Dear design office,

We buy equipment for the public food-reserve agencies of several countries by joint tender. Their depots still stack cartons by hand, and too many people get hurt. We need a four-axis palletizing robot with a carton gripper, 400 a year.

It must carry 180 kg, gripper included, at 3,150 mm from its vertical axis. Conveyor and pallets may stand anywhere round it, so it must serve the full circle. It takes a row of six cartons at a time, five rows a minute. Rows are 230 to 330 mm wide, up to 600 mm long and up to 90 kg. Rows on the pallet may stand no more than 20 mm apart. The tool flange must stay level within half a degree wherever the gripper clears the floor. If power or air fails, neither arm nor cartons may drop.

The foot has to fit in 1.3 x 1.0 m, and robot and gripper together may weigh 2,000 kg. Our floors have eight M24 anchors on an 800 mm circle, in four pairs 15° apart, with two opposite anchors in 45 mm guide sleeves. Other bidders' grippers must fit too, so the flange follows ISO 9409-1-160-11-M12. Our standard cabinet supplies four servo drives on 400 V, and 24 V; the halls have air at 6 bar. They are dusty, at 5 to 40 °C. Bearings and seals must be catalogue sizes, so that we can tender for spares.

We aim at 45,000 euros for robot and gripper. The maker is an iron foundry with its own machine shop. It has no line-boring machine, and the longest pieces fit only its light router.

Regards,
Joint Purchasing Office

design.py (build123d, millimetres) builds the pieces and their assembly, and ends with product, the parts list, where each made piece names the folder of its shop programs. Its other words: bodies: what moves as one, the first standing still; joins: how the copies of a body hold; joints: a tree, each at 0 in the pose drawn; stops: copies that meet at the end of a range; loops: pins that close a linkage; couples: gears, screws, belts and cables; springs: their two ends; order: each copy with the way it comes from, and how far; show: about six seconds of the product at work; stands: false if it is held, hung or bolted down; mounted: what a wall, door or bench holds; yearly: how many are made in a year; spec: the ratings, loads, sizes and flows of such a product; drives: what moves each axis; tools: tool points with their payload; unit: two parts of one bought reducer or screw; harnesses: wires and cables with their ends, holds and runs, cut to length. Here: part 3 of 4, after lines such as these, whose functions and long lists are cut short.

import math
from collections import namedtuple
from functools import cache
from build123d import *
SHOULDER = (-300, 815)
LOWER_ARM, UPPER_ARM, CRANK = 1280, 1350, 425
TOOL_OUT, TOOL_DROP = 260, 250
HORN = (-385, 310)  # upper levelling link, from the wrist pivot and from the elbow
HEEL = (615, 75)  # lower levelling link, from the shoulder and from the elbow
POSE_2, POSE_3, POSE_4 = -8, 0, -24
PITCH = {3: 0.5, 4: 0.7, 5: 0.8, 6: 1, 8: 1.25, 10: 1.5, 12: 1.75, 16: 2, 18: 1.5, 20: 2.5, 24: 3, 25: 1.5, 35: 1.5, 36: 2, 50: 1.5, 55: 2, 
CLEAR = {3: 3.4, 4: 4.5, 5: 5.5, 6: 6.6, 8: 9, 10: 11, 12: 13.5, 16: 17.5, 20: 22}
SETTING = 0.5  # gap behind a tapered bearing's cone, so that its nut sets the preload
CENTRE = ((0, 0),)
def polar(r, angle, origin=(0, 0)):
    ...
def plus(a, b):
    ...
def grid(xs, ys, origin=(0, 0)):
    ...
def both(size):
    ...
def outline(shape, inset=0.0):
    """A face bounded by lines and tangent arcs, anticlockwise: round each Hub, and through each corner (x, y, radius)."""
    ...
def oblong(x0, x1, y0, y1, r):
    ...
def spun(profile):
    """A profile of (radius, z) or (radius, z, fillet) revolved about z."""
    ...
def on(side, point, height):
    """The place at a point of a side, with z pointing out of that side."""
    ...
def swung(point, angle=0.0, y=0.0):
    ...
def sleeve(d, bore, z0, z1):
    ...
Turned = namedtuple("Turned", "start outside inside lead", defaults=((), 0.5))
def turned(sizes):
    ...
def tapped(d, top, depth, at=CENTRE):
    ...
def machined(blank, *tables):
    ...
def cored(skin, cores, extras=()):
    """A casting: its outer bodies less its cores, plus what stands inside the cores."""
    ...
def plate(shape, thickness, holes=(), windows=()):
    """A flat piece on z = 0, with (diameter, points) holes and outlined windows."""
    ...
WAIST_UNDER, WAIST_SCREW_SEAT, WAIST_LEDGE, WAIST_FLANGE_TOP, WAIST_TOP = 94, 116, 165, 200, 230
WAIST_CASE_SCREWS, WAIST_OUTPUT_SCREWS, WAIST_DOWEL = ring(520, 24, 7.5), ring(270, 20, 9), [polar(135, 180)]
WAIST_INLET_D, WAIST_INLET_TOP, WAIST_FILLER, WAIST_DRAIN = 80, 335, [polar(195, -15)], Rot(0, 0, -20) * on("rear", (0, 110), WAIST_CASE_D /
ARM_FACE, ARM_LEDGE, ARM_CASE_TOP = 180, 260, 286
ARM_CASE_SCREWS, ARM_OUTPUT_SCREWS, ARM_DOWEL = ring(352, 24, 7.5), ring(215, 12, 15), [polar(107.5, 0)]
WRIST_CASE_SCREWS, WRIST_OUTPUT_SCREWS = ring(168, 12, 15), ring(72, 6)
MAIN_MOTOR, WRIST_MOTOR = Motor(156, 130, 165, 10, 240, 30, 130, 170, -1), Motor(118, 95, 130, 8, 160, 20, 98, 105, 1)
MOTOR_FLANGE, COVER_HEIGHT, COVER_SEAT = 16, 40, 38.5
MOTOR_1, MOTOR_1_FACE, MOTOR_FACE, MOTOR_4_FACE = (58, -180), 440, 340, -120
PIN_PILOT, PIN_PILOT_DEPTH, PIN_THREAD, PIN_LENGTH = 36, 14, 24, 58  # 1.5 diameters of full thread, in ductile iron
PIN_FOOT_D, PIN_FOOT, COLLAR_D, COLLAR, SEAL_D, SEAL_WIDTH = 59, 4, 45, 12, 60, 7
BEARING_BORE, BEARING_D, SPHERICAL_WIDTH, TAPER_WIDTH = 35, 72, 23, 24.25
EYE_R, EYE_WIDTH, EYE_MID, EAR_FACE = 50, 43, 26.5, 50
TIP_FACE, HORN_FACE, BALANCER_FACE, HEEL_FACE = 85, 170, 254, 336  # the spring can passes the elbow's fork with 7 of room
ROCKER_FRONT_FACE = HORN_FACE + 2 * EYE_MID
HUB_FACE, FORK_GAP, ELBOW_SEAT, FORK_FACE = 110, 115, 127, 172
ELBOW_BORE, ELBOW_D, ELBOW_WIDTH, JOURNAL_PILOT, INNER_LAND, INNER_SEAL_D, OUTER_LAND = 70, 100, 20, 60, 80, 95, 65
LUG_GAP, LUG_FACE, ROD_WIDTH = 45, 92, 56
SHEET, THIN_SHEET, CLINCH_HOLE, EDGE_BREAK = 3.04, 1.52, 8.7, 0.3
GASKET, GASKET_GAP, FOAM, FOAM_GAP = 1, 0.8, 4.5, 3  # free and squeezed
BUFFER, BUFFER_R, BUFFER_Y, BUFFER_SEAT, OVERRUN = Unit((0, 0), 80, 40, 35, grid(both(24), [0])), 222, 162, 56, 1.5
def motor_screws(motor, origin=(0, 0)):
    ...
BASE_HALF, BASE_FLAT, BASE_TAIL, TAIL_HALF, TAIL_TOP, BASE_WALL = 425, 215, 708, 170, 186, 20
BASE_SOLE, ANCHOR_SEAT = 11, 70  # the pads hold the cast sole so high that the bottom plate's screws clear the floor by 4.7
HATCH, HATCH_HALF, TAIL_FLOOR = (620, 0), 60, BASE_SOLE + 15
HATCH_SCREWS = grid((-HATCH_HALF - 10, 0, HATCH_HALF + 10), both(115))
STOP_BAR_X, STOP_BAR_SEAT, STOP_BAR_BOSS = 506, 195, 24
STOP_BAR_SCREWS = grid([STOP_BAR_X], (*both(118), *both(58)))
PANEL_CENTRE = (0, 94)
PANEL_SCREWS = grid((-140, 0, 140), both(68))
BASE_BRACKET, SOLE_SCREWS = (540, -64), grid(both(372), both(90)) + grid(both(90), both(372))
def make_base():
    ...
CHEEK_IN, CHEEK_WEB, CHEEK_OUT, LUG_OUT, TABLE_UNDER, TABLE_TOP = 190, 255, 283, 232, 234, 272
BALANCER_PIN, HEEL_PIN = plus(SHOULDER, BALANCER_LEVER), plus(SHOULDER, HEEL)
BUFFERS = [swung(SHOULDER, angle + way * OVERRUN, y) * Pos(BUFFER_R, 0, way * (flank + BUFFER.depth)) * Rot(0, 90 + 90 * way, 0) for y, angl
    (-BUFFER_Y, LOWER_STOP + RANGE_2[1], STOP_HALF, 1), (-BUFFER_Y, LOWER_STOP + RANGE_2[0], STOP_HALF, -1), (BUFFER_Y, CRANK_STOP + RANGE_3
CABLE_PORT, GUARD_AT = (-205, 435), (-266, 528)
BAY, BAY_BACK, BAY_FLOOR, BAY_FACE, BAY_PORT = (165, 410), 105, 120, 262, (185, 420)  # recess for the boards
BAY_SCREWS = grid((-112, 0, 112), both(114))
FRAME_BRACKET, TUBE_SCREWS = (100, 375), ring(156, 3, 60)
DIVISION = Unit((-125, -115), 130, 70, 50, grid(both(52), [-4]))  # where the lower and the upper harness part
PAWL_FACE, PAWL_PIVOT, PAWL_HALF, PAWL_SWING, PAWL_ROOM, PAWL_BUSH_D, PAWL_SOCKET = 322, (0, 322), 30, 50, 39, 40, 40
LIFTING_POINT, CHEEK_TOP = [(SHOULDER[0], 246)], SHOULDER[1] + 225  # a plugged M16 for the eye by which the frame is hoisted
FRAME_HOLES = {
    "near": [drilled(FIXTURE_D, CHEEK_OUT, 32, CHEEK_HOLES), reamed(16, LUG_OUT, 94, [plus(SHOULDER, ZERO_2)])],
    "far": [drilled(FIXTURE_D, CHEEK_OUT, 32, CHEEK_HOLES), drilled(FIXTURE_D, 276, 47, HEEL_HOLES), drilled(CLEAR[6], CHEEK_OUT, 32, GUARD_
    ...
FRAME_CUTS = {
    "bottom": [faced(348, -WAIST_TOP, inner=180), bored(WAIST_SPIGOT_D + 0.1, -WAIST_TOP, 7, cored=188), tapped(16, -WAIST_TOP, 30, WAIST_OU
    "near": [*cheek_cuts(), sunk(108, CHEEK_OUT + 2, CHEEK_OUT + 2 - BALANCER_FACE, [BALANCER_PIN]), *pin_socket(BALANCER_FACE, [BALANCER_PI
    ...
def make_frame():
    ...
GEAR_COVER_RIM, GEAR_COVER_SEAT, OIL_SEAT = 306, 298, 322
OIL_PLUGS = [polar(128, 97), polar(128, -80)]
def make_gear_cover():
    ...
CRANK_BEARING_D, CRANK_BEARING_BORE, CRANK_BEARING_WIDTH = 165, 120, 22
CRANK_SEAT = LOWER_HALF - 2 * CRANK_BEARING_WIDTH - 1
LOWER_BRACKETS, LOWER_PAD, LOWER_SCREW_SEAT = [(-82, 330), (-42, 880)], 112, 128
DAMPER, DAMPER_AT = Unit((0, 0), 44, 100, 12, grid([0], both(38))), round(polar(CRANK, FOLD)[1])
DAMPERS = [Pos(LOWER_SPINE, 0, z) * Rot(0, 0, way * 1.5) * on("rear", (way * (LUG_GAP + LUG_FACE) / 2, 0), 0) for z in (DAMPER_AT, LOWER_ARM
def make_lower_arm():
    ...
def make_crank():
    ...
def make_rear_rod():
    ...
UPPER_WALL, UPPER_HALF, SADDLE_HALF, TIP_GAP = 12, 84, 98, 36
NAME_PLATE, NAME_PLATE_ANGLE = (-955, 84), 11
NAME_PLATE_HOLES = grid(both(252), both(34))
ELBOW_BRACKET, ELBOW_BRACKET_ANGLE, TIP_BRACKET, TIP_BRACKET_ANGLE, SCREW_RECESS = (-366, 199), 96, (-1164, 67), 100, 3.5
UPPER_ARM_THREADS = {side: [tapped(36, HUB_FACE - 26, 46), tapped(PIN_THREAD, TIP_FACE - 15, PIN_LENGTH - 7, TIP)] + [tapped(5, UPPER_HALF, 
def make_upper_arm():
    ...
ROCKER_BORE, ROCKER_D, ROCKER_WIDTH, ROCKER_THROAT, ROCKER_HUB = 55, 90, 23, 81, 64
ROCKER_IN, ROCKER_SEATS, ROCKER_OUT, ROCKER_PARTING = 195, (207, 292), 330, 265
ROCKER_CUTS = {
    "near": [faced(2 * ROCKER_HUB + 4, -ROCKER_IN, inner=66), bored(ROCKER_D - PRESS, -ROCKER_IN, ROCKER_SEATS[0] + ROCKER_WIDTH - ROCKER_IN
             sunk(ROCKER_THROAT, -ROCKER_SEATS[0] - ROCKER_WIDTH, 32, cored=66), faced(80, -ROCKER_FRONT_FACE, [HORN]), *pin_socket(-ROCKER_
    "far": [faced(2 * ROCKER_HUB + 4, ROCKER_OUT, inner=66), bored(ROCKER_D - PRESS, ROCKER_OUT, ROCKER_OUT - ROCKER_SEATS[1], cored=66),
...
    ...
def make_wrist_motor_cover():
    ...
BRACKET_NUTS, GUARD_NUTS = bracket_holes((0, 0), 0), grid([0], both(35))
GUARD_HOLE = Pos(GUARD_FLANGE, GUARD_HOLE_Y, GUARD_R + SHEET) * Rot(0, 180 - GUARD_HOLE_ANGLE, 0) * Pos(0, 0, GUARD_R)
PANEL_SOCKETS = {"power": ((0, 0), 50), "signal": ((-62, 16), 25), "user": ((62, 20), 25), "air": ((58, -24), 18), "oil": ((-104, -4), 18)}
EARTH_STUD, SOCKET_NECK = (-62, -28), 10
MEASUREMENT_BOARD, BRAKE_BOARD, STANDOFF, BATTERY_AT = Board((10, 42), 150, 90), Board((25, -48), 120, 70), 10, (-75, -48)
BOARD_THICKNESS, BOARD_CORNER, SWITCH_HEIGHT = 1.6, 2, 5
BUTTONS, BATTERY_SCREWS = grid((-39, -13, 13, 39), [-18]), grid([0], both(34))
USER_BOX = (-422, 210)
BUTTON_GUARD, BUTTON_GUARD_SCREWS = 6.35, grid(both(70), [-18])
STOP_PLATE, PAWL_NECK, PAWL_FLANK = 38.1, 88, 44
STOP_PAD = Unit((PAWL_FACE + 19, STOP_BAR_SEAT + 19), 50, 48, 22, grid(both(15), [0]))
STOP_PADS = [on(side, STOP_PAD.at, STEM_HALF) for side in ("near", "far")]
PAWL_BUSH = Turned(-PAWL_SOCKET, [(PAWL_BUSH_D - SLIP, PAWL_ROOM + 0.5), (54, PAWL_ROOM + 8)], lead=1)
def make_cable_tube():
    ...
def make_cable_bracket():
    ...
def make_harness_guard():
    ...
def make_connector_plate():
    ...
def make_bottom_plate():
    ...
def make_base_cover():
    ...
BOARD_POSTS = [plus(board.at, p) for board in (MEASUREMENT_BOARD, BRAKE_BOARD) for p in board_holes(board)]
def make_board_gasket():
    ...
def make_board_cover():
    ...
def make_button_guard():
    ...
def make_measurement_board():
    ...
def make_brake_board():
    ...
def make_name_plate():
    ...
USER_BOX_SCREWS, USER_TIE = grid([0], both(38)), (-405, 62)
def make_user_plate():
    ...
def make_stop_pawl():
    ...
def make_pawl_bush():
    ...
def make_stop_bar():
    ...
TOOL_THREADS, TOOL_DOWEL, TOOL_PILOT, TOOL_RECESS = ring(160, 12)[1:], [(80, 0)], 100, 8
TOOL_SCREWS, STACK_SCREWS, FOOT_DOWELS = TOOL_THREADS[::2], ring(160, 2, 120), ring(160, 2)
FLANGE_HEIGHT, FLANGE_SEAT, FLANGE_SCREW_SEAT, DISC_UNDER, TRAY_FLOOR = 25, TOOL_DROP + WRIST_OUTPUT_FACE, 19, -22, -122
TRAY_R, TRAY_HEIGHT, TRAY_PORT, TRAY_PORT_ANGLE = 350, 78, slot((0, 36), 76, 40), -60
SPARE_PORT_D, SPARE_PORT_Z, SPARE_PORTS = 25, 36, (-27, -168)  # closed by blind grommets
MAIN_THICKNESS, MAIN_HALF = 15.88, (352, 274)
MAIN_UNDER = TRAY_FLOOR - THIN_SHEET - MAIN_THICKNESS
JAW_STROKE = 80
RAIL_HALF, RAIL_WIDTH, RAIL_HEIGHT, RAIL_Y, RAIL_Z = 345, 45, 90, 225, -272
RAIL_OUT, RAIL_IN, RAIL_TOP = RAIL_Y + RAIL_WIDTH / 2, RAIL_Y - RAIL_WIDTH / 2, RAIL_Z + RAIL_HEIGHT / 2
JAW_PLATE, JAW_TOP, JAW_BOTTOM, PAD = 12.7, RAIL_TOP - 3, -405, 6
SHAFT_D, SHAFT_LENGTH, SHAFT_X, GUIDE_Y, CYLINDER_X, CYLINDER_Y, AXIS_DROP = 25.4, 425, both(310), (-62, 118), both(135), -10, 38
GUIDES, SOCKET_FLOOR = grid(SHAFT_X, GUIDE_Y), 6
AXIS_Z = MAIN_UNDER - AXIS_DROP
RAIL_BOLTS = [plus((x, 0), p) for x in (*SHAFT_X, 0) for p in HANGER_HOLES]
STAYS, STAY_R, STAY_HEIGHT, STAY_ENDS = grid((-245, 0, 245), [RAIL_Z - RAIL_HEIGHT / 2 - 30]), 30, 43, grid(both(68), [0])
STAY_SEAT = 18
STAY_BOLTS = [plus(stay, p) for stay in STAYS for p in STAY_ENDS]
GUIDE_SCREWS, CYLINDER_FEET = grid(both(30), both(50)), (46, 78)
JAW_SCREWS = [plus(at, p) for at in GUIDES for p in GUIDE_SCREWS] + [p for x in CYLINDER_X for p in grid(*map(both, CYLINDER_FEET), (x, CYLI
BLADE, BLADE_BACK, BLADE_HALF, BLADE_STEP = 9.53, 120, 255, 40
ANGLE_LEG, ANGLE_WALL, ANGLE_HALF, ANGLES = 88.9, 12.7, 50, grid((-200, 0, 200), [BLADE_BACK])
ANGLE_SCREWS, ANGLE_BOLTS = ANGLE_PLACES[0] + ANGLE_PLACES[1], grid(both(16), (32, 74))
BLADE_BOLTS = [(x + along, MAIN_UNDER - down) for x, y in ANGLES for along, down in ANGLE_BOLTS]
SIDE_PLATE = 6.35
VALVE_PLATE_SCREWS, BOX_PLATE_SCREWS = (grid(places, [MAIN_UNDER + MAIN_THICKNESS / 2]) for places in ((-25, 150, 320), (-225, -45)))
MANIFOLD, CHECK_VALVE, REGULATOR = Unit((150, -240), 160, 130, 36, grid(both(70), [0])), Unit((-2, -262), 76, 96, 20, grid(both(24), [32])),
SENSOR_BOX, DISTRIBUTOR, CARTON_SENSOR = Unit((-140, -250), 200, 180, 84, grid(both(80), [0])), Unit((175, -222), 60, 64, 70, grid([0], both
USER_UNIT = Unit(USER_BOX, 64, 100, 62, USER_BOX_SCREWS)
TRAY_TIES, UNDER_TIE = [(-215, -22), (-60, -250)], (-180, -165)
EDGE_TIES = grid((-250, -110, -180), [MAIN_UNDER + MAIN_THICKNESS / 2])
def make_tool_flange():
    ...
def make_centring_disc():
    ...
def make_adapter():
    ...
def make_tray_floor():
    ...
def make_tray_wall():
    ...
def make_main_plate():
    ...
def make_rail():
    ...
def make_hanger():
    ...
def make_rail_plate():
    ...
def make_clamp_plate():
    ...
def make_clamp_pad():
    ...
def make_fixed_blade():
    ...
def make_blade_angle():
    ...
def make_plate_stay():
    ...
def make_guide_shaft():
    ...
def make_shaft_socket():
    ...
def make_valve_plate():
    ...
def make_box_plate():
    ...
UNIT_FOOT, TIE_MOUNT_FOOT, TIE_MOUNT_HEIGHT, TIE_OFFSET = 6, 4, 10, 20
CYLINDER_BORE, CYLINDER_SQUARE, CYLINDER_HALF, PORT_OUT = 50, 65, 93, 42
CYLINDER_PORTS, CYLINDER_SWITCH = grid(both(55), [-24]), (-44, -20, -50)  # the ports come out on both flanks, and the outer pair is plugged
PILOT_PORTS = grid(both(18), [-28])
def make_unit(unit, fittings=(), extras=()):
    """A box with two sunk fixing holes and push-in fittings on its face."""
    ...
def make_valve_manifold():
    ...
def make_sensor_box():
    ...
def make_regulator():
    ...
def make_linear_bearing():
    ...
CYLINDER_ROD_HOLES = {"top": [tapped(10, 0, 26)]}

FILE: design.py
ROD_OUT = RAIL_IN - JAW_PLATE + CYLINDER_Y - CYLINDER_HALF


def make_cylinder_body():
    half, r = CYLINDER_SQUARE / 2, CYLINDER_BORE / 2
    with BuildPart() as part:
        extrude(Plane.XZ * outline(oblong(-half, half, -AXIS_DROP - half, half - AXIS_DROP, 8)), CYLINDER_HALF, both=True)
        add([Pos(0, y, -12) * plate(oblong(-54, 54, -11, 11, 4), 12, [(CLEAR[8], grid(both(CYLINDER_FEET[0]), [0]))]) for y in both(CYLINDER_FEET[1])])
        add([on(side, at, 0) * sleeve(13, 0, half - 2, PORT_OUT) for at in CYLINDER_PORTS for side in ("rear", "front")])
        add(Pos(*CYLINDER_SWITCH) * on("far", (0, 0), 0) * plate(oblong(-7, 14, -7, 7, 2), 30))
        add(on("near", (0, -AXIS_DROP), CYLINDER_HALF) * spun([(0, -60 - JAW_STROKE), (r, -60 - JAW_STROKE), (r, -35), (10.05, -35), (10.05, 1), (0, 1)]), mode=Mode.SUBTRACT)
    return part.part


def make_cylinder_rod():
    return machined(turned(Turned(-ROD_OUT - 60, [(CYLINDER_BORE - 0.1, -ROD_OUT - 35), (20, 0)])), CYLINDER_ROD_HOLES)


def race(bore, d, width, gap):
    r, rise = (bore + d) / 4 - (d - bore) / 12 + gap, (d - bore) / 6
    return [(r, 0), (r, 0.2 * width - gap), (r + rise, 0.3 * width - gap), (r + rise, 0.7 * width + gap), (r, 0.8 * width + gap), (r, width)]


def make_inner_ring(bore, d, width, corner=0):
    """A bearing's inner ring with its row of rollers or balls."""
    return spun([*[(bore / 2, z, corner) if corner else (bore / 2, z) for z in (width, 0)], *race(bore, d, width, 0)])


def make_outer_ring(bore, d, width):
    return spun([(d / 2, 0), (d / 2, width), *race(bore, d, width, 0.05)[::-1]])


def make_seal(bore, d, width, lip=0):
    return spun([(bore / 2 + 1.5, 0), (d / 2, 0), (d / 2, width), (bore / 2 + 1.5, width), (bore / 2 - lip, 0.6 * width), (bore / 2 - lip, 0.4 * width)])


def make_lock_nut(bore, d, width):
    return cored([sleeve(d, bore, 0, width)], [[Rot(0, 0, a) * Solid.make_box(4, 6, width, Plane((d / 2 - 2.5, -3, 0))) for a in range(0, 360, 90)]])


def make_piston_ring():
    return cored([sleeve(CAN_PLUG, RING_GROOVE, 0, RING_WIDTH - 0.3)], [Solid.make_box(CAN_D, 4, RING_WIDTH, Plane((0, -2, 0))).rotate(Axis.Z, 90)])


def make_o_ring(bore):
    with BuildPart() as part:
        Torus(bore / 2 + 1.5, 1.5)
    return part.part


def with_socket(profile, key):
    top = profile[-1][1]
    with BuildPart() as part:
        add(spun(profile))
        with BuildSketch(Plane.XY.offset(top)):
            RegularPolygon(key / 2, 6, major_radius=False)
        extrude(amount=-0.55 * top, mode=Mode.SUBTRACT)
    return part.part


def make_cap_screw(d, length):
    head, key = {3: (5.5, 2.5), 5: (8.5, 4), 6: (10, 5), 8: (13, 6), 10: (16, 8), 12: (18, 10), 16: (24, 14), 20: (30, 17)}[d]
    return with_socket([(0, -length), (d / 2, -length), (d / 2, 0), (head / 2, 0), (head / 2, d), (0, d)], key)


def make_button_screw(d, length):
    head, height, key = {5: (9.5, 2.75, 3), 6: (10.5, 3.3, 4)}[d]
    return with_socket([(0, -length), (d / 2, -length), (d / 2, 0), (head / 2, 0), (head / 2, 0.5), (0.42 * head, 0.55 * height), (0.26 * head, height), (0, height)], key)


def make_oil_plug():
    return with_socket([(0, -12), (8, -12), (8, 0), (10.5, 0), (10.5, 6), (0, 6)], 8)


def make_dowel(d, length):
    return turned(Turned(0, [(d, length)], lead=1))


def make_hexagon(across, bore, height):
    with BuildPart() as part:
        with BuildSketch():
            RegularPolygon(across / 2, 6, major_radius=False)
            Circle(bore / 2, mode=Mode.SUBTRACT)
        extrude(amount=height)
    return part.part


BATTERY_HOLES = {"bottom": [tapped(3, 0, 8, BATTERY_SCREWS)]}


def make_grease_nipple():
    return cored([spun([(0, -5.5), (3, -5.5), (3, 4), (2.2, 7), (3.25, 9.5), (2.2, 12), (0, 12)]), make_hexagon(7, 5, 3.5)], [])


def make_magnetic_plug():
    return with_socket([(0, -12), (8, -12), (8, 0), (11.5, 0), (11.5, 16), (0, 16)], 8)


def make_battery():
    return machined(plate(oblong(-18, 18, -40, 40, 5), 20), BATTERY_HOLES)


def make_grommet():
    wall = BAY_FLOOR - BAY_BACK
    return turned(Turned(-4, [(78, 0), (70, wall), (78, wall + 4)], [(24, wall + 4)]))


def make_button_cap():
    """A membrane that grips the cover, with a plunger that ends 0.4 short of the switch."""
    top, tip = SHEET + 2, SWITCH_HEIGHT + 0.4 - STANDOFF
    return spun([(0, tip), (3, tip), (3, top - 0.8), (5.5, top - 0.8), (5.5, -1.5), (7, -1.5), (7.4, 0), (7, 0), (7, SHEET), (9, SHEET), (9, top), (0, top)])


def make_edge_guard():
    def across(inset):
        return extrude(Rot(0, 0, TRAY_PORT_ANGLE) * (Plane.YZ * outline(TRAY_PORT, inset)), TRAY_R + 5)
    return cored([across(-5) & sleeve(2 * TRAY_R + 4, 2 * TRAY_R - 7, 0, TRAY_HEIGHT)], [across(2), make_tray_wall()])


def make_blind_grommet():
    r, inside = SPARE_PORT_D / 2, -THIN_SHEET - 0.3
    return spun([(0, inside - 2), (r + 1, inside - 2), (r + 3, inside), (r, inside), (r, 0), (r + 5, 0), (r + 5, 5, 3), (0, 5)])


def make_clinch_nut():
    return spun([(3, -0.9), (CLINCH_HOLE / 2, -0.9), (CLINCH_HOLE / 2, 0), (5.5, 0), (5.5, 4), (3, 4)])


def make_panel_socket(kind):
    d = PANEL_SOCKETS[kind][1]
    return turned(Turned(-SOCKET_NECK, [(d, SHEET), (d + 8, SHEET + 5), (d, SHEET + 24)], [(0, SHEET + 8), (d - 6, SHEET + 24)]))


def make_tie_mount():
    with BuildPart() as part:
        add(plate(oblong(-7, TIE_OFFSET + 8, -7, 7, 3), TIE_MOUNT_FOOT, [(CLEAR[6], CENTRE)]))
        add(plate(oblong(TIE_OFFSET - 8, TIE_OFFSET + 8, -7, 7, 3), TIE_MOUNT_HEIGHT))
        add(Solid.make_box(20, 6, 2.5, Plane((TIE_OFFSET - 10, -3, 5))), mode=Mode.SUBTRACT)
    return part.part


def make_flush_plug(d, length=None):
    return cored([sleeve(d, 0, -(length or d), 0)], [Pos(0, 0, -5) * extrude(RegularPolygon(d / 4, 6, major_radius=False), 6)])


# ---------------------------------------------------------------- places in the pose
def each(places, points, z=0.0):
    return [place * Pos(*point, z) for place in (places if isinstance(places, list) else [places]) for point in points]


def flipped(places):
    return [place * FLIP for place in places]


FLOOR, FLIP, PAIR = Location(), Rot(180, 0, 0), ("near", "far")
LOWER, UPPER, LEVEL = swung(SHOULDER, POSE_2), swung(ELBOW, POSE_3), swung(WRIST)
ROD_PIVOTS = [polar(CRANK, POSE_3, origin) for origin in (SHOULDER, ELBOW)]
CHEEKS = [on(side, SHOULDER, 0) for side in PAIR]
OUTPUTS = [LOWER * on("near", (0, 0), 0), swung(SHOULDER, POSE_3) * on("far", (0, 0), 0)]
GEAR_COVERS = [CHEEKS[0], CHEEKS[1] * Rot(0, 0, 180)]

DRUM = LEVEL * Pos(*TOOL_AXIS)
TOOL = DRUM * Pos(0, 0, -TOOL_DROP) * Rot(0, 0, POSE_4)
MOTORS = [Pos(*MOTOR_1, MOTOR_1_FACE) * Rot(0, 0, 90), *[cover * Pos(0, 0, MOTOR_FACE) for cover in GEAR_COVERS]]
MOTOR_4 = DRUM * Pos(0, 0, MOTOR_4_FACE)
CAN = swung(ELBOW, -math.degrees(math.atan2(ELBOW[0] - BALANCER_PIN[0], ELBOW[1] - BALANCER_PIN[1])), -BALANCER_FACE - EYE_MID)
ROD_EYE = CAN * Plane((0, 0, -BALANCER_LENGTH), (0, 0, 1), (1, 0, 0)).location
GUIDE = CAN * Pos(0, 0, SPRING_FLOOR + SPRING_LENGTH)
SPRING_SEATS = [CAN * Pos(0, 0, SPRING_FLOOR), GUIDE * Pos(0, 0, GUIDE_THICKNESS)]
# A pivot: the face that its pin stands on, the body of the pin, and the eye with its body
Pivot = namedtuple("Pivot", "place inner eye outer")
PIVOTS = [Pivot(on("far", HEEL_PIN, HEEL_FACE), "frame", "Link eye-1", "lower link"), Pivot(on("far", plus(ELBOW, HEEL), HEEL_FACE), "rocker", "Link eye-2", "lower link"),
          Pivot(on("near", plus(ELBOW, HORN), -ROCKER_FRONT_FACE), "rocker", "Link eye-3", "upper link"), Pivot(on("far", plus(WRIST, HORN), HORN_FACE), "wrist", "Link eye-4", "upper link"),
          Pivot(on("near", BALANCER_PIN, BALANCER_FACE), "frame", "Rod eye-1", "pull rod"), Pivot(on("near", ELBOW, BALANCER_FACE), "upper arm", "Balancer lug-1", "can")]
EARS = [on(side, WRIST, TIP_FACE) for side in PAIR]
JOURNALS = [on(side, ELBOW, 0) for side in PAIR]
EYES, ROCKER_BEARINGS = [pivot.place for pivot in PIVOTS], [JOURNALS[1] * Pos(0, 0, z) for z in ROCKER_SEATS]
ROD_SIDES = [on(side, point, 0) for point in ROD_PIVOTS for side in PAIR]
SPHERICALS = each(EYES, CENTRE, COLLAR) + each(ROD_SIDES[::2], CENTRE, -SPHERICAL_WIDTH / 2)
TAPER_BEARINGS = each(EARS, CENTRE, COLLAR + SETTING)
CRANK_BEARINGS = [CHEEKS[1] * Pos(0, 0, CRANK_SEAT + k * CRANK_BEARING_WIDTH) for k in (0, 1)]
PANEL, BASE_COVER, BOARDS = on("rear", PANEL_CENTRE, BASE_TAIL), Pos(*HATCH, TAIL_TOP), on("near", BAY, -BAY_FACE - FOAM_GAP)
GUARD = on("near", GUARD_AT, -CHEEK_WEB) * Rot(0, 0, 180)
GUARD_TIE = GUARD * GUARD_HOLE
BRACKETS = [Pos(*BASE_BRACKET, TAIL_FLOOR) * Rot(0, 0, 90), on("near", FRAME_BRACKET, -BAY_BACK) * Rot(0, 0, 180), *[LOWER * on("near", at, -LOWER_PAD) for at in LOWER_BRACKETS],
            UPPER * on("far", ELBOW_BRACKET, UPPER_WALL - UPPER_HALF) * Rot(0, 0, 180 - ELBOW_BRACKET_ANGLE), UPPER * on("near", TIP_BRACKET, UPPER_WALL - UPPER_HALF) * Rot(0, 0, 180 + TIP_BRACKET_ANGLE)]
HUNG_BRACKET = Rot(0, 0, LOOP_ANGLE) * Pos(LOOP_BRACKET, 0, WAIST_UNDER) * Rot(0, 180, 0)
BRACKET_WALLS = [TAIL_FLOOR - BASE_SOLE, BAY_FLOOR - BAY_BACK, *[LOWER_SCREW_SEAT - LOWER_PAD] * 2, *[UPPER_WALL - SCREW_RECESS] * 2]
BRACKET_SCREWS = [place for bracket, wall in zip(BRACKETS, BRACKET_WALLS) for place in flipped(each(bracket, BRACKET_NUTS, -wall))]
BOARD_FIXINGS = each(BOARDS, BOARD_POSTS + [plus(BATTERY_AT, p) for p in BATTERY_SCREWS], -SHEET - 1)
NAMED = UPPER * on("near", NAME_PLATE, UPPER_HALF) * Rot(0, 0, NAME_PLATE_ANGLE)
COUPLING, BRAKES = MOTORS[0] * Pos(0, 0, COUPLING_AT - MOTOR_1_FACE), BOARDS * Pos(*BRAKE_BOARD.at)
COUPLING_HUBS = [COUPLING, COUPLING * FLIP]
HUB_SCREWS = [hub * on("near", HUB_SCREW, HUB_SCREW_SEAT) for hub in COUPLING_HUBS]
ARM_DAMPERS = [LOWER * place for place in DAMPERS]
USER_PLATE = LEVEL * on("near", (0, 0), -EAR_IN)
PAWL = on("front", PAWL_PIVOT, PAWL_FACE) * Rot(0, 0, 180)
JAW_FACE = TOOL * on("near", (0, 0), 0)
JAW_FIXINGS = each(JAW_FACE, grid(SHAFT_X, [AXIS_Z]), RAIL_OUT + JAW_PLATE) + each(JAW_FACE, grid(CYLINDER_X, [AXIS_Z]), RAIL_IN)
CYLINDERS = each(TOOL, grid(CYLINDER_X, [CYLINDER_Y]), MAIN_UNDER)
BLADE_ANGLES = [place * Rot(0, 180, 0) for place in each(TOOL, ANGLES, MAIN_UNDER)]
VALVE_PLATE, BOX_PLATE = TOOL * on("near", (0, 0), MAIN_HALF[1]), TOOL * on("rear", (0, 0), -MAIN_HALF[0] - SIDE_PLATE)
UNITS = {"Valve manifold": (MANIFOLD, VALVE_PLATE * Pos(*MANIFOLD.at, SIDE_PLATE)), "Check valve": (CHECK_VALVE, VALVE_PLATE * Pos(*CHECK_VALVE.at, SIDE_PLATE)),
         "Regulator": (REGULATOR, VALVE_PLATE * Pos(*REGULATOR.at, SIDE_PLATE)), "Sensor box": (SENSOR_BOX, BOX_PLATE * Pos(*SENSOR_BOX.at) * Rot(0, 180, 0)),
         "User box": (USER_UNIT, USER_PLATE * Pos(*USER_BOX, 6.35)), "Distributor": (DISTRIBUTOR, TOOL * Pos(*DISTRIBUTOR.at, TRAY_FLOOR)),
         "Carton sensor": (CARTON_SENSOR, TOOL * Pos(*CARTON_SENSOR.at, MAIN_UNDER) * FLIP), "Division block": (DIVISION, Pos(*DIVISION.at, TABLE_TOP))}
UNIT_SCREWS = [screw for unit, place in UNITS.values() for screw in each(place, unit.screws, UNIT_FOOT)]
EDGE_MOUNTS = [VALVE_PLATE * Pos(*at) * Rot(0, 0, -90) for at in EDGE_TIES]
TIE_MOUNTS = [LEVEL * on("near", EAR_TIE, EAR_OUT - 3) * Rot(0, 0, 200), USER_PLATE * Pos(*USER_TIE, 6.35) * Rot(0, 0, 180),
              TOOL * Pos(*TRAY_TIES[0], TRAY_FLOOR) * Rot(0, 0, 180), TOOL * Pos(*TRAY_TIES[1], TRAY_FLOOR) * Rot(0, 0, -90),
              *EDGE_MOUNTS[:2], LEVEL * on("bottom", SHELF_TIE, -SHELF_UNDER) * Rot(0, 0, 35), TOOL * Pos(*UNDER_TIE, MAIN_UNDER) * Rot(0, 180, 0), EDGE_MOUNTS[2]]

if __name__ == "__main__":
    cap_screw, button_screw, seal, dowel, o_ring = map(cache, (make_cap_screw, make_button_screw, make_seal, make_dowel, make_o_ring))

    def copies(piece, places):
        return [place * piece for place in places]

    spherical, taper, rocker_bearing = (BEARING_BORE, BEARING_D, SPHERICAL_WIDTH), (BEARING_BORE, BEARING_D, TAPER_WIDTH), (ROCKER_BORE, ROCKER_D, ROCKER_WIDTH)
    crank_bearing, elbow_bearing = (CRANK_BEARING_BORE, CRANK_BEARING_D, CRANK_BEARING_WIDTH), (ELBOW_BORE, ELBOW_D, ELBOW_WIDTH)
    assembly = Compound(children=[
        FLOOR * make_base(),  # Base-1
        Pos(0, 0, BASE_SOLE - SHEET) * make_bottom_plate(),  # Bottom plate-1
        PANEL * make_connector_plate(),  # Connector plate-1
        BASE_COVER * make_base_cover(),  # Base cover-1
        PANEL * Pos(*PANEL_SOCKETS["power"][0]) * make_panel_socket("power"),  # Power socket-1
        *copies(make_panel_socket("signal"), each(PANEL, [PANEL_SOCKETS[kind][0] for kind in ("signal", "user")])),  # Signal socket
        PANEL * Pos(*PANEL_SOCKETS["air"][0]) * make_panel_socket("air"),  # Air inlet-1
        PANEL * Pos(*PANEL_SOCKETS["power"][0], -5) * make_hexagon(57, 50, 5),  # Power socket nut-1
        *copies(make_hexagon(30, 25, 5), each(PANEL, [PANEL_SOCKETS[kind][0] for kind in ("signal", "user")], -5)),  # Signal socket nut
        PANEL * Pos(*PANEL_SOCKETS["air"][0], -5) * make_hexagon(22, 18, 5),  # Air inlet nut-1
        PANEL * Pos(*PANEL_SOCKETS["oil"][0]) * make_panel_socket("oil"),  # Oil outlet-1
        PANEL * Pos(*PANEL_SOCKETS["oil"][0], -5) * make_hexagon(22, 18, 5),  # Oil outlet nut-1
        PANEL * Pos(*EARTH_STUD, SHEET) * cap_screw(6, 20),  # Earth stud-1
        *copies(make_hexagon(10, 6, 5.2), [PANEL * Pos(*EARTH_STUD, z) for z in (-5.2, -11.2)]),  # Earth nut
        FLOOR * make_waist_reducer_case(),  # Waist reducer case-1
        FLOOR * make_waist_reducer_output(),  # Waist reducer output-1
        *copies(make_main_bearing(WAIST_REDUCER), [Pos(0, 0, z) for z in WAIST_REDUCER.bearings]),  # Waist main bearing
        *copies(make_output_seal(WAIST_REDUCER), [Pos(0, 0, z) for z in WAIST_REDUCER.seals]),  # Waist output seal
        MOTORS[0] * Pos(0, 0, -MOTOR_1_FACE) * make_waist_pinion(),  # Waist pinion-1
        *copies(make_waist_input_bearing(), [Pos(*MOTOR_1, z) for z in INPUT_BEARINGS]),  # Waist input bearing
        Pos(*MOTOR_1, INPUT_SEAL) * seal(*INPUT_BEARING[:2], 7, lip=1),  # Waist input seal-1
        *copies(make_coupling_hub(), COUPLING_HUBS),  # Coupling hub
        *copies(cap_screw(8, 25), HUB_SCREWS),  # Hub screw
        COUPLING * make_coupling_spider(),  # Coupling spider-1
        FLOOR * make_frame(),  # Frame-1
        FLOOR * make_cable_tube(),  # Cable tube-1
        *copies(sleeve(12, 6.4, 0, 1.6), each(FLOOR, TUBE_SCREWS, TABLE_TOP + 10)),  # Tube washer
        GUARD * make_harness_guard(),  # Harness guard-1
        *copies(make_cable_bracket(), [*BRACKETS, HUNG_BRACKET]),  # Cable bracket
        *copies(make_clinch_nut(), each(BRACKETS, BRACKET_NUTS, SHEET) + each(GUARD, GUARD_NUTS, SHEET)),  # Clinch nut
        PAWL * Pos(0, 0, 0.4) * make_stop_pawl(),  # Stop pawl-1
        PAWL * make_pawl_bush(),  # Pawl bush-1
        PAWL * Pos(0, 0, PAWL_BUSH.outside[-1][1]) * cap_screw(12, 110),  # Pawl screw-1
        Pos(0, 0, STOP_BAR_SEAT) * make_stop_bar(),  # Stop bar-1
        *copies(make_unit(STOP_PAD), STOP_PADS),  # Stop pad
        *copies(cap_screw(16, 65), each(FLOOR, STOP_BAR_SCREWS, STOP_BAR_SEAT + STOP_PLATE)),  # Stop bar screw
        Pos(*LIFTING_POINT[0], CHEEK_TOP) * make_oil_plug(),  # Lifting plug-1
        *copies(make_unit(BUFFER), BUFFERS),  # Buffer
        *copies(make_unit(DAMPER), ARM_DAMPERS),  # Damper
        UNITS["Division block"][1] * make_unit(DIVISION),  # Division block-1
        BOARDS * Pos(0, 0, FOAM_GAP - FOAM) * make_board_gasket(),  # Board gasket-1
        *copies(sleeve(9, 6.4, 0, FOAM_GAP), each(BOARDS, BAY_SCREWS)),  # Gasket spacer
        BOARDS * Pos(0, 0, -SHEET) * make_board_cover(),  # Board cover-1
        BOARDS * Pos(*MEASUREMENT_BOARD.at, STANDOFF) * make_measurement_board(),  # Measurement board-1
        BRAKES * Pos(0, 0, STANDOFF) * make_brake_board(),  # Brake board-1
        BOARDS * Pos(*BATTERY_AT) * make_battery(),  # Battery-1
        *copies(make_hexagon(5.5, 3, STANDOFF), each(BOARDS, BOARD_POSTS)),  # Standoff
        *copies(make_button_cap(), each(BRAKES * Rot(0, 180, 0), BUTTONS)),  # Button cap
        BRAKES * Pos(0, 0, -SHEET - BUTTON_GUARD) * make_button_guard(),  # Button guard-1
        on("far", BAY_PORT, BAY_BACK) * make_grommet(),  # Grommet-1
        *copies(make_arm_reducer_case(), CHEEKS),  # Arm reducer case
        *copies(make_arm_reducer_output(), OUTPUTS),  # Arm reducer output
        *copies(make_main_bearing(ARM_REDUCER), [cheek * Pos(0, 0, z) for cheek in CHEEKS for z in ARM_REDUCER.bearings]),  # Arm main bearing
        *copies(make_output_seal(ARM_REDUCER), each(CHEEKS, CENTRE, ARM_REDUCER.seals[0])),  # Arm output seal
        *copies(make_pinion(MAIN_MOTOR, PINION_D, 100), MOTORS[1:]),  # Arm pinion
        *copies(make_output_dowel(), each(OUTPUTS, ARM_DOWEL, ARM_FACE) + flipped(each(FLOOR, WAIST_DOWEL, WAIST_TOP))),  # Output dowel
        *copies(make_gear_cover(), GEAR_COVERS),  # Gear cover
        *copies(o_ring(300), each(CHEEKS, CENTRE, ARM_CASE_TOP - GROOVE / 2)),  # Cover O-ring
        *copies(make_oil_plug(), each(GEAR_COVERS, OIL_PLUGS[:1], OIL_SEAT) + each(FLOOR, WAIST_FILLER, WAIST_TOP)),  # Oil plug
        *copies(make_magnetic_plug(), each(GEAR_COVERS, OIL_PLUGS[1:], OIL_SEAT)),  # Magnetic plug
        *copies(make_motor_case(MAIN_MOTOR), MOTORS),  # Motor case
        *copies(make_motor_stator(MAIN_MOTOR), MOTORS),  # Motor stator
        *copies(make_motor_rotor(MAIN_MOTOR), MOTORS),  # Motor rotor
        *copies(make_motor_bearing(MAIN_MOTOR), [motor * Pos(0, 0, z) for motor in MOTORS for z in (2, rear_bearing(MAIN_MOTOR))]),  # Motor bearing
        *copies(make_motor_seal(MAIN_MOTOR), MOTORS),  # Motor seal
        *copies(make_motor_brake(MAIN_MOTOR), MOTORS),  # Motor brake
        *copies(make_motor_resolver(MAIN_MOTOR), MOTORS),  # Motor resolver
        *copies(make_motor_gasket(), each(MOTORS, CENTRE, MAIN_MOTOR.length)),  # Motor gasket
        *copies(make_motor_cover(), each(MOTORS, CENTRE, MAIN_MOTOR.length + GASKET_GAP)),  # Motor cover
        *copies(o_ring(MAIN_MOTOR.pilot + 5), each(MOTORS, CENTRE, GROOVE / 2)),  # Motor O-ring
        LOWER * make_lower_arm(),  # Lower arm-1
        swung(SHOULDER, POSE_3) * make_crank(),  # Crank-1
        *copies(make_inner_ring(*crank_bearing), CRANK_BEARINGS),  # Crank bearing inner
        *copies(make_outer_ring(*crank_bearing), CRANK_BEARINGS),  # Crank bearing outer
        swung(ROD_PIVOTS[0], POSE_2) * make_rear_rod(),  # Rear rod-1
        *copies(make_rod_pin(), ROD_SIDES[::2]),  # Rod pin
        *copies(make_pin_retainer(), ROD_SIDES[1::2]),  # Pin retainer
        *copies(make_seal_ring(), ROD_SIDES),  # Seal ring
        *copies(make_flush_plug(12), each(ROD_SIDES[::2], CENTRE, LUG_FACE - 2) + each(CAN, JACKING, CAN_TOP - 1)),  # Puller plug
        UPPER * make_upper_arm(),  # Upper arm-1
        NAMED * make_name_plate(),  # Name plate-1
        JOURNALS[0] * make_balancer_journal(),  # Balancer journal-1
        JOURNALS[1] * make_rocker_journal(),  # Rocker journal-1
        *copies(make_inner_ring(*elbow_bearing), each(JOURNALS, CENTRE, ELBOW_SEAT)),  # Elbow bearing inner
        *copies(make_outer_ring(*elbow_bearing), each(JOURNALS, CENTRE, ELBOW_SEAT)),  # Elbow bearing outer
        *copies(make_lock_nut(ELBOW_BORE, 92, 12), each(JOURNALS, CENTRE, ELBOW_SEAT + ELBOW_WIDTH)),  # Elbow nut
        *copies(seal(INNER_LAND, INNER_SEAL_D, 8), each(JOURNALS, CENTRE, FORK_GAP + 2)),  # Inner elbow seal
        *copies(seal(OUTER_LAND, ELBOW_D, 10), each(JOURNALS, CENTRE, FORK_FACE - 9.8)),  # Outer elbow seal
        swung(ELBOW) * make_rocker(),  # Rocker-1
        swung(HEEL_PIN, POSE_2, HEEL_FACE + EYE_MID) * make_lower_link_tube(),  # Lower link tube-1
        swung(plus(ELBOW, HORN), POSE_3 + 90, HORN_FACE + EYE_MID) * make_upper_link_tube(),  # Upper link tube-1
        *copies(make_link_eye(), [swung(HEEL_PIN, POSE_2 + 90, HEEL_FACE + EYE_MID), swung(plus(ELBOW, HEEL), POSE_2 - 90, HEEL_FACE + EYE_MID),
                                  swung(plus(ELBOW, HORN), POSE_3, HORN_FACE + EYE_MID) * Rot(0, 0, 180), swung(plus(WRIST, HORN), POSE_3, HORN_FACE + EYE_MID)]),  # Link eye
        *copies(make_pivot_pin(), EYES[:5] + EARS),  # Pivot pin
        *copies(make_inner_ring(*spherical), SPHERICALS),  # Spherical bearing inner
        *copies(make_outer_ring(*spherical), SPHERICALS),  # Spherical bearing outer
        *copies(make_inner_ring(*taper), TAPER_BEARINGS),  # Taper bearing inner
        *copies(make_outer_ring(*taper), TAPER_BEARINGS),  # Taper bearing outer
        *copies(make_inner_ring(*rocker_bearing, STUB_FILLET + 0.3), ROCKER_BEARINGS),  # Rocker bearing inner
        *copies(make_outer_ring(*rocker_bearing), ROCKER_BEARINGS),  # Rocker bearing outer
        *copies(seal(COLLAR_D, SEAL_D, SEAL_WIDTH), each(EYES + EARS, CENTRE, COLLAR - SEAL_WIDTH - 0.2) + each(ROD_SIDES, CENTRE, ROD_WIDTH / 2 - 2)),  # Pivot seal
        JOURNALS[1] * Pos(0, 0, ROCKER_IN + 1) * seal(OUTER_LAND, ROCKER_D, 10),  # Rocker seal-1
        JOURNALS[1] * Pos(0, 0, ROCKER_NUT_AT) * make_lock_nut(ROCKER_BORE, 75, 11),  # Rocker nut-1
        JOURNALS[1] * make_rocker_cap(),  # Rocker cap-1
        *copies(make_lock_nut(BEARING_BORE, 52, 8), each(EYES, CENTRE, COLLAR + SPHERICAL_WIDTH) + each(TAPER_BEARINGS, CENTRE, TAPER_WIDTH)),  # Pivot nut
        *copies(make_link_cap(), EYES[:4]),  # Link cap
        *copies(make_pivot_cap(), EYES[4:] + each(EARS, CENTRE, EAR_FACE - EYE_MID - EYE_WIDTH / 2)),  # Pivot cap
        *copies(make_flush_plug(8, CAP_LOCK_LENGTH), each(LEVEL, CAP_LOCKS, PIVOT_CAP.outside[0][0] / 2 + CAP_LOCK_LENGTH)),  # Cap lock screw
        CAN * Rot(0, 0, 180) * make_balancer_lug(),  # Balancer lug-1
        CAN * make_balancer_lid(),  # Balancer lid-1
        CAN * make_balancer_tube(),  # Balancer tube-1
        CAN * make_end_wall(),  # End wall-1
        *copies(make_guide_bush(), [*[CAN * Pos(0, 0, z) for z in (CAN_END, END_WALL_TOP - BUSH_LENGTH)], GUIDE * Pos(0, 0, GUIDE_PLATE.start)]),  # Guide bush
        CAN * Pos(0, 0, END_WALL.start) * seal(PULL_ROD_D, BUSH_D, WIPER),  # Rod wiper-1
        GUIDE * make_guide_plate(),  # Guide plate-1
        *copies(make_outer_spring(), SPRING_SEATS),  # Outer spring
        *copies(make_inner_spring(), SPRING_SEATS),  # Inner spring
        CAN * Pos(0, 0, PISTON_AT) * make_piston(),  # Piston-1
        CAN * Pos(0, 0, PISTON_AT + RING_AT + 0.15) * make_piston_ring(),  # Piston ring-1
        CAN * Pos(0, 0, PISTON_AT + PISTON_SEAT) * make_pull_rod(),  # Pull rod-1
        CAN * Pos(0, 0, PISTON_AT + PISTON_SCREW_SEAT) * cap_screw(20, 55),  # Piston screw-1
        CAN * Pos(0, 0, ROD_NECK - BALANCER_LENGTH - STUD_IN_EYE) * dowel(STUD_D, STUD_LENGTH),  # Eye stud-1
        ROD_EYE * make_rod_eye(),  # Rod eye-1
        *copies(make_grease_nipple(), [CAN * Rot(0, 0, 180) * LUG_NIPPLE, ROD_EYE * EYE_NIPPLE, CAN * BUSH_NIPPLE]),  # Grease nipple
        LEVEL * make_wrist_housing(),  # Wrist housing-1
        DRUM * make_wrist_reducer_case(),  # Wrist reducer case-1
        DRUM * Rot(0, 0, POSE_4) * make_wrist_reducer_output(),  # Wrist reducer output-1
        *copies(make_main_bearing(WRIST_REDUCER), [DRUM * Pos(0, 0, z) for z in WRIST_REDUCER.bearings]),  # Wrist main bearing
        DRUM * Pos(0, 0, WRIST_REDUCER.seals[0]) * make_output_seal(WRIST_REDUCER),  # Wrist output seal-1
        *copies(make_flush_plug(10), [DRUM * on("front", *at, top - 0.5) for at, top in WRIST_PORTS]),  # Wrist oil plug
        MOTOR_4 * make_pinion(WRIST_MOTOR, WRIST_PINION_D, 46),  # Wrist pinion-1
        MOTOR_4 * make_motor_case(WRIST_MOTOR),  # Wrist motor case-1
        MOTOR_4 * make_motor_stator(WRIST_MOTOR),  # Wrist motor stator-1
        MOTOR_4 * make_motor_rotor(WRIST_MOTOR),  # Wrist motor rotor-1
        *copies(make_motor_bearing(WRIST_MOTOR), [MOTOR_4 * Pos(0, 0, z) for z in (2, rear_bearing(WRIST_MOTOR))]),  # Wrist motor bearing
        MOTOR_4 * make_motor_seal(WRIST_MOTOR),  # Wrist motor seal-1
        MOTOR_4 * make_motor_brake(WRIST_MOTOR),  # Wrist motor brake-1
        MOTOR_4 * make_motor_resolver(WRIST_MOTOR),  # Wrist motor resolver-1
        MOTOR_4 * Pos(0, 0, WRIST_MOTOR.length) * make_wrist_motor_gasket(),  # Wrist motor gasket-1
        MOTOR_4 * Pos(0, 0, WRIST_MOTOR.length + GASKET_GAP) * make_wrist_motor_cover(),  # Wrist motor cover-1
        MOTOR_4 * Pos(0, 0, GROOVE / 2) * o_ring(WRIST_MOTOR.pilot + 5),  # Wrist motor O-ring-1
        USER_PLATE * make_user_plate(),  # User plate-1
        UNITS["User box"][1] * make_unit(USER_UNIT),  # User box-1
        *copies(make_tie_mount(), TIE_MOUNTS),  # Tie mount
        TOOL * make_tool_flange(),  # Tool flange-1
        TOOL * Pos(*TOOL_DOWEL[0], -37) * dowel(12, 50),  # Tool dowel-1
        *copies(dowel(10, 30), each(TOOL, FOOT_DOWELS, TRAY_FLOOR - 15)),  # Foot dowel
        TOOL * make_centring_disc(),  # Centring disc-1
        TOOL * make_adapter(),  # Adapter-1
        TOOL * Pos(0, 0, TRAY_FLOOR - THIN_SHEET) * make_tray_floor(),  # Tray floor-1
        TOOL * Pos(0, 0, TRAY_FLOOR) * make_tray_wall(),  # Tray wall-1
        TOOL * Pos(0, 0, TRAY_FLOOR) * make_edge_guard(),  # Edge guard-1
        *copies(make_blind_grommet(), [TOOL * Rot(0, 0, angle) * on("rear", (0, TRAY_FLOOR + SPARE_PORT_Z), TRAY_R) for angle in SPARE_PORTS]),  # Blind grommet
        TOOL * Pos(0, 0, MAIN_UNDER) * make_main_plate(),  # Main plate-1
        *copies(make_linear_bearing(), each(TOOL, GUIDES, MAIN_UNDER)),  # Linear bearing

        *copies(make_guide_shaft(), each(JAW_FACE, grid(SHAFT_X, [AXIS_Z]), RAIL_OUT - SOCKET_FLOOR)),  # Guide shaft
        *copies(make_shaft_socket(), each(JAW_FACE, grid(SHAFT_X, [AXIS_Z]), RAIL_OUT)),  # Shaft socket
        *copies(make_cylinder_body(), CYLINDERS),  # Cylinder body
        *copies(make_cylinder_rod(), each(JAW_FACE, grid(CYLINDER_X, [AXIS_Z]), RAIL_IN - JAW_PLATE)),  # Cylinder rod
        *copies(make_hanger(), each(JAW_FACE, grid(SHAFT_X, [0]), RAIL_OUT)),  # Hanger
        JAW_FACE * Pos(0, 0, RAIL_OUT) * make_rail_plate(),  # Rail plate-1
        TOOL * Pos(0, -RAIL_Y, RAIL_Z) * make_rail(),  # Rail-1
        JAW_FACE * Pos(0, 0, RAIL_IN - JAW_PLATE) * make_clamp_plate(),  # Clamp plate-1
        *copies(make_clamp_pad(), [JAW_FACE * Pos(0, 0, z) for z in (RAIL_IN - JAW_PLATE - PAD, BLADE - BLADE_BACK)]),  # Clamp pad
        *copies(make_plate_stay(), each(JAW_FACE, STAYS, RAIL_IN)),  # Plate stay
        JAW_FACE * Pos(0, 0, -BLADE_BACK) * make_fixed_blade(),  # Fixed blade-1
        *copies(make_blade_angle(), BLADE_ANGLES),  # Blade angle
        *copies(cap_screw(8, 25), each(BLADE_ANGLES, ANGLE_SCREWS, ANGLE_WALL)),  # Angle screw
        *copies(cap_screw(8, 35), each(JAW_FACE, BLADE_BOLTS, BLADE - BLADE_BACK)),  # Blade screw
        *copies(make_hexagon(13, 8, 6.8), flipped(each(JAW_FACE, BLADE_BOLTS, -BLADE_BACK - ANGLE_WALL))),  # Blade nut
        VALVE_PLATE * make_valve_plate(),  # Valve plate-1
        BOX_PLATE * make_box_plate(),  # Box plate-1
        UNITS["Valve manifold"][1] * make_valve_manifold(),  # Valve manifold-1
        UNITS["Check valve"][1] * make_unit(CHECK_VALVE, PILOT_PORTS),  # Check valve-1
        UNITS["Regulator"][1] * make_regulator(),  # Regulator-1
        UNITS["Sensor box"][1] * make_sensor_box(),  # Sensor box-1
        UNITS["Distributor"][1] * make_unit(DISTRIBUTOR),  # Distributor-1
        UNITS["Carton sensor"][1] * make_unit(CARTON_SENSOR),  # Carton sensor-1
        *copies(cap_screw(16, 60), each(FLOOR, WAIST_CASE_SCREWS, WAIST_FLANGE_TOP)),  # Waist case screw
        *copies(cap_screw(16, 140), flipped(each(FLOOR, WAIST_OUTPUT_SCREWS, WAIST_SCREW_SEAT))),  # Waist output screw
        *copies(cap_screw(8, 16), each(HUNG_BRACKET, BRACKET_NUTS, SHEET)),  # Loop bracket screw
        *copies(cap_screw(16, 120), each(OUTPUTS, ARM_OUTPUT_SCREWS, ARM_OUTPUT_TOP)),  # Arm output screw
        *copies(cap_screw(12, 60), each(CHEEKS, ARM_CASE_SCREWS, GEAR_COVER_SEAT)),  # Gear cover screw
        *copies(cap_screw(10, 30), each(MOTORS, motor_screws(MAIN_MOTOR), MOTOR_FLANGE)),  # Motor screw
        *copies(cap_screw(8, 30), each(MOTOR_4, motor_screws(WRIST_MOTOR), MOTOR_FLANGE)),  # Wrist motor screw
        *copies(cap_screw(5, 50), each(MOTORS, cover_screws(MAIN_MOTOR), MAIN_MOTOR.length + GASKET_GAP + COVER_SEAT)
                + each(MOTOR_4, cover_screws(WRIST_MOTOR), WRIST_MOTOR.length + GASKET_GAP + COVER_SEAT)),  # Motor cover screw
        *copies(cap_screw(6, 16), each(BUFFERS, BUFFER.screws, UNIT_FOOT) + each(ARM_DAMPERS, DAMPER.screws, UNIT_FOOT) + each(STOP_PADS, STOP_PAD.screws, UNIT_FOOT)),  # Buffer screw
        *copies(cap_screw(12, 30), each(ROD_SIDES[1::2], CENTRE, 80)),  # Retainer screw
        *copies(cap_screw(8, 35), flipped(each(DRUM, WRIST_CASE_SCREWS, WRIST_CASE_UNDER))),  # Wrist case screw
        *copies(cap_screw(10, 30), flipped(each(TOOL, WRIST_OUTPUT_SCREWS, FLANGE_SCREW_SEAT))),  # Flange screw
        *copies(sleeve(24, 13, 0, 2.5), each(TOOL, TOOL_SCREWS + STACK_SCREWS, MAIN_UNDER - 2.5)),  # Tool washer
        *copies(cap_screw(12, 160), flipped(each(TOOL, TOOL_SCREWS, MAIN_UNDER - 2.5))),  # Tool screw
        *copies(cap_screw(12, 140), flipped(each(TOOL, STACK_SCREWS, MAIN_UNDER - 2.5))),  # Stack screw
        *copies(cap_screw(8, 25), flipped(each(TOOL, JAW_SCREWS, MAIN_UNDER - 12))),  # Guide screw
        *copies(cap_screw(8, 70), each(JAW_FACE, RAIL_BOLTS, RAIL_OUT + JAW_PLATE)),  # Rail screw
        *copies(cap_screw(12, 30), each(JAW_FACE, STAY_BOLTS, RAIL_IN + STAY_SEAT)),  # Stay screw
        *copies(sleeve(20, 10.5, 0, 2), JAW_FIXINGS),  # Shaft washer
        *copies(cap_screw(10, 35), each(JAW_FIXINGS, CENTRE, 2)),  # Shaft screw
        *copies(cap_screw(6, 12), UNIT_SCREWS[:10]),  # Unit screw
        *copies(cap_screw(6, 16), UNIT_SCREWS[10:14] + each(VALVE_PLATE, VALVE_PLATE_SCREWS, SIDE_PLATE) + flipped(each(BOX_PLATE, BOX_PLATE_SCREWS)) + UNIT_SCREWS[14:]),  # Plate screw
        *copies(button_screw(6, 10), each(TIE_MOUNTS[:2] + TIE_MOUNTS[6:7], CENTRE, TIE_MOUNT_FOOT)),  # Wrist mount screw
        *copies(button_screw(6, 16), each(TIE_MOUNTS[2:6] + TIE_MOUNTS[7:], CENTRE, TIE_MOUNT_FOOT)),  # Gripper mount screw
        *copies(button_screw(6, 16), flipped(each(BOARDS, BAY_SCREWS, -SHEET))),  # Board cover screw
        *copies(button_screw(6, 12), each(PANEL, PANEL_SCREWS, SHEET) + each(BASE_COVER, HATCH_SCREWS, SHEET) + flipped(each(FLOOR, SOLE_SCREWS, BASE_SOLE - SHEET))),  # Cover screw
        *copies(button_screw(6, 25), BRACKET_SCREWS[:8]),  # Long bracket screw
        *copies(button_screw(6, 20), BRACKET_SCREWS[8:] + each(FLOOR, TUBE_SCREWS, TABLE_TOP + 11.6)),  # Bracket screw
        *copies(button_screw(6, 35), flipped(each(GUARD, grid([0], both(35)), CHEEK_WEB - CHEEK_OUT))),  # Guard screw
        *copies(button_screw(6, 30), flipped(each(USER_PLATE, HORN_HOLES[:2], EAR_IN - HORN_WEB))),  # User plate screw
        *copies(button_screw(5, 10), each(NAMED, NAME_PLATE_HOLES, THIN_SHEET)),  # Name plate screw
        *copies(button_screw(5, 10), each(BRAKES, BUTTON_GUARD_SCREWS)),  # Button guard screw
        *copies(sleeve(7, 3.1, 0, 1), BOARD_FIXINGS),  # Sealing washer
        *copies(cap_screw(3, 8), flipped(BOARD_FIXINGS)),  # Standoff screw
        *copies(cap_screw(3, 6), each(BOARDS, BOARD_POSTS, STANDOFF + BOARD_THICKNESS)),  # Board screw
    ])


# ---------------------------------------------------------------- the product
def run(name, first, last=None):
    """The names of copies first to last, or 1 to first."""
    return [f"{name}-{k}" for k in (range(first, last + 1) if last else range(1, first + 1))]


def lot(name, k, count):
    """The names of the kth set of count copies."""
    return run(name, (k - 1) * count + 1, k * count)


def spot(place, x=0.0, y=0.0, z=0.0):
    return [round(v, 3) for v in (place * Pos(x, y, z)).position]


def way(place, x=0.0, y=0.0, z=1.0):
    return [round(v, 6) for v in ((place * Pos(x, y, z)).position - place.position).normalized()]


ORANGE, BLACK, BRIGHT = "#dd5a1c paint", "black plastic", "aluminium"
UP, DOWN, NEAR, FAR, REAR, FRONT = [0, 0, 1], [0, 0, -1], [0, -1, 0], [0, 1, 0], [1, 0, 0], [-1, 0, 0]


def made(material, finish, *names, **more):
    return {name: {"folder": name.lower().replace(" ", "_"), "material": material, "finish": finish, **more} for name in names}


def bought(name, finish="steel", grams=None, material="steel", **more):
    return {"bought": name, "finish": finish, "material": material, **({"grams": grams} if grams else {}), **more}


def thread(d, z0, z1, male=False):
    return {"male": male, "d": d, "pitch": PITCH[d], "from": [0, 0, z0], "to": [0, 0, z1]}


def threads(table):
    return [{**thread(cut.d, 0, 0), "from": spot(on(side, at, cut.top)), "to": spot(on(side, at, cut.top - cut.depth))}
            for side, cuts in table.items() for cut in cuts if cut.kind == "tap" for at in cut.at]


def male_threads(sizes, *diameters):
    starts = [sizes.start] + [end for d, end in sizes.outside]
    return [thread(d, start, end, True) for (d, end), start in zip(sizes.outside, starts) if d in diameters]


def motor_pieces(prefix, name, motor, grams):
    looks = {"case": ORANGE, "stator": "copper", "rotor": "steel", "bearing": "steel", "brake": "blackened steel", "resolver": "steel"}
    return {**{f"{prefix} {part}": bought(name, finish, mass, **({"threads": threads(motor_holes(motor))} if part == "case" else {})) for (part, finish), mass in zip(looks.items(), grams)},
            f"{prefix} seal": bought(name, "black rubber", material="rubber FKM")}


def reducer_pieces(prefix, name, grams, case, output, inlet=False):
    return {f"{prefix} reducer case": bought(name, ORANGE, grams[0], threads=threads(case)), f"{prefix} reducer output": bought(name, ORANGE, grams[1], threads=threads(output)),
            f"{prefix} main bearing": bought(name, grams=grams[2]), f"{prefix} output seal": bought(name, "black rubber", material="rubber FKM"), f"{prefix} pinion": bought(name),
            **({f"{prefix} input bearing": bought(name, grams=200), f"{prefix} input seal": bought(name, "black rubber", material="rubber FKM")} if inlet else {})}


# Cap screws are of grade 12.9. All screws, pins and journals are fitted with thread locker, and the
# faces and screws of the reducers' outputs with flange sealant
PIECES = {
    **made("ductile iron", ORANGE, "Base", "Gear cover", "Lower arm", "Crank", "Rear rod"),
    **made("ductile iron", ORANGE, "Frame", threads=threads(FRAME_CUTS) + threads(FRAME_HOLES)),
    **made("ductile iron", ORANGE, "Upper arm", threads=threads(UPPER_ARM_THREADS)),
    **made("ductile iron", ORANGE, "Wrist housing", threads=threads(WRIST_CUTS) + threads(WRIST_HOLES) + threads(CAP_LOCK_HOLES)),
    **made("ductile iron", ORANGE, "Rocker", threads=threads(ROCKER_CUTS)),
    **made("aluminium A356", ORANGE, "Motor cover", "Wrist motor cover"),
    **made("aluminium A356", BRIGHT, "Plate stay"),
    **made("cast steel", ORANGE, "Link eye", "Balancer lug", "Rod eye"),
    **made("alloy steel 42CrMo4", "blackened steel", "Pivot pin", threads=male_threads(PIVOT_PIN, PIN_THREAD, BEARING_BORE)),
    **made("alloy steel 42CrMo4", ORANGE, "Balancer journal", threads=male_threads(BALANCER_JOURNAL, 36, ELBOW_BORE, BEARING_BORE)),
    **made("alloy steel 42CrMo4", ORANGE, "Rocker journal", threads=male_threads(ROCKER_JOURNAL, 36, ELBOW_BORE, ROCKER_BORE)),
    **made("alloy steel 42CrMo4", "blackened steel", "Pawl bush"),
    **made("alloy steel 42CrMo4", ORANGE, "Rod pin"),
    **made("steel C45", ORANGE, "Pin retainer", "Seal ring", "Pivot cap", "Link cap", "Rocker cap"),
    **made("hardened shaft steel", ORANGE, "Pull rod"),  # hard chromed; only the end that never enters the can is painted
    **made("steel C45", "blackened steel", "Tool flange", "Piston", "Guide plate", "Shaft socket"),
    **made("structural steel S355", ORANGE, "Lower link tube", "Upper link tube", "Balancer tube", "Balancer lid", "End wall", "Stop pawl", "Stop bar"),
    **made("mild steel S235", ORANGE, "Base cover", "Board cover", "Button guard"),
    **made("mild steel S235", "zinc steel", "Bottom plate", "Connector plate", "Cable bracket", "User plate", "Valve plate", "Box plate"),
    **made("mild steel S235", "black paint", "Harness guard"),
    **made("stainless steel 304", "stainless steel", "Name plate", "Tray floor", "Tray wall"),
    **made("spring steel", "blackened steel", "Outer spring", "Inner spring"),
    **made("phosphor bronze", "bronze", "Guide bush"),  # cut and bored from a listed bush 70 x 80
    **made("acetal (POM)", BLACK, "Cable tube"),
    **made("FR4", "green plastic", "Measurement board", "Brake board"),
    **made("aluminium 6061-T6", "black anodised aluminium", "Centring disc"),
    **made("aluminium 6061-T6", BRIGHT, "Adapter", "Main plate", "Hanger", "Rail plate", "Clamp plate", "Fixed blade", "Blade angle"),
    **made("aluminium 6063-T6", BRIGHT, "Rail"),
    **made("hardened shaft steel", "steel", "Guide shaft"),
    **made("rubber EPDM", "black rubber", "Motor gasket", "Wrist motor gasket"),
    **made("foam", "black rubber", "Board gasket"),  # closed-cell EPDM
    **made("rubber NR", "dark green rubber", "Clamp pad"),
    **motor_pieces("Motor", "AC servo motor 400 V 12 kW, 26 N m at 20 A up to 4500 rpm, 70 N m peak, with shaft seal, resolver and 24 V brake of 40 N m", MAIN_MOTOR, (6000, 9500, 6500, 200, 1900, 250)),
    **motor_pieces("Wrist motor", "AC servo motor 400 V 2.8 kW, 6 N m at 4.6 A up to 4500 rpm, 17 N m peak, with shaft seal, resolver and 24 V brake of 9 N m", WRIST_MOTOR, (2400, 3000, 2000, 70, 1000, 250)),
    **reducer_pieces("Waist", "hollow cycloidal reducer 165:1, 4900 N m (RV-500C class), sealed, with input shaft", (34000, 115000, 2000), {}, WAIST_OUTPUT_HOLES, inlet=True),
    **reducer_pieces("Arm", "cycloidal reducer 200:1, 4400 N m (RV-450E class)", (20000, 39000, 1700), {}, {}),
    **reducer_pieces("Wrist", "cycloidal reducer 81:1, 600 N m (RV-60N class) with motor flange", (5500, 5000, 250), WRIST_CASE_HOLES, WRIST_OUTPUT_HOLES),
    **{f"{kind} bearing {side}": bought(name) for side in ("inner", "outer")
       for kind, name in (("Crank", "ball bearing 61924-2RS C4, 120 x 165 x 22"), ("Elbow", "tapered roller bearing 32914, 70 x 100 x 20"),
                          ("Spherical", "spherical roller bearing 22207 E, 35 x 72 x 23"), ("Taper", "tapered roller bearing 32207, 35 x 72 x 24.25"),
                          ("Rocker", "tapered roller bearing 32011 X, 55 x 90 x 23"))},
    **{name: bought(f"radial shaft seal DIN 3760 {size}", "black rubber", material="rubber NBR")
       for name, size in (("Pivot seal", "45 x 60 x 7"), ("Rocker seal", "65 x 90 x 10"), ("Inner elbow seal", "80 x 95 x 8"), ("Outer elbow seal", "65 x 100 x 10"))},
    "Pivot nut": bought("self-locking lock nut with friction ring, size KM7, M35 x 1.5", threads=[thread(35, 0, 8)]),
    "Rocker nut": bought("self-locking lock nut with friction ring, size KM11, M55 x 2", threads=[thread(ROCKER_BORE, 0, 11)]),
    "Elbow nut": bought("self-locking lock nut with friction ring, size KM14, M70 x 2", threads=[thread(ELBOW_BORE, 0, 12)]),
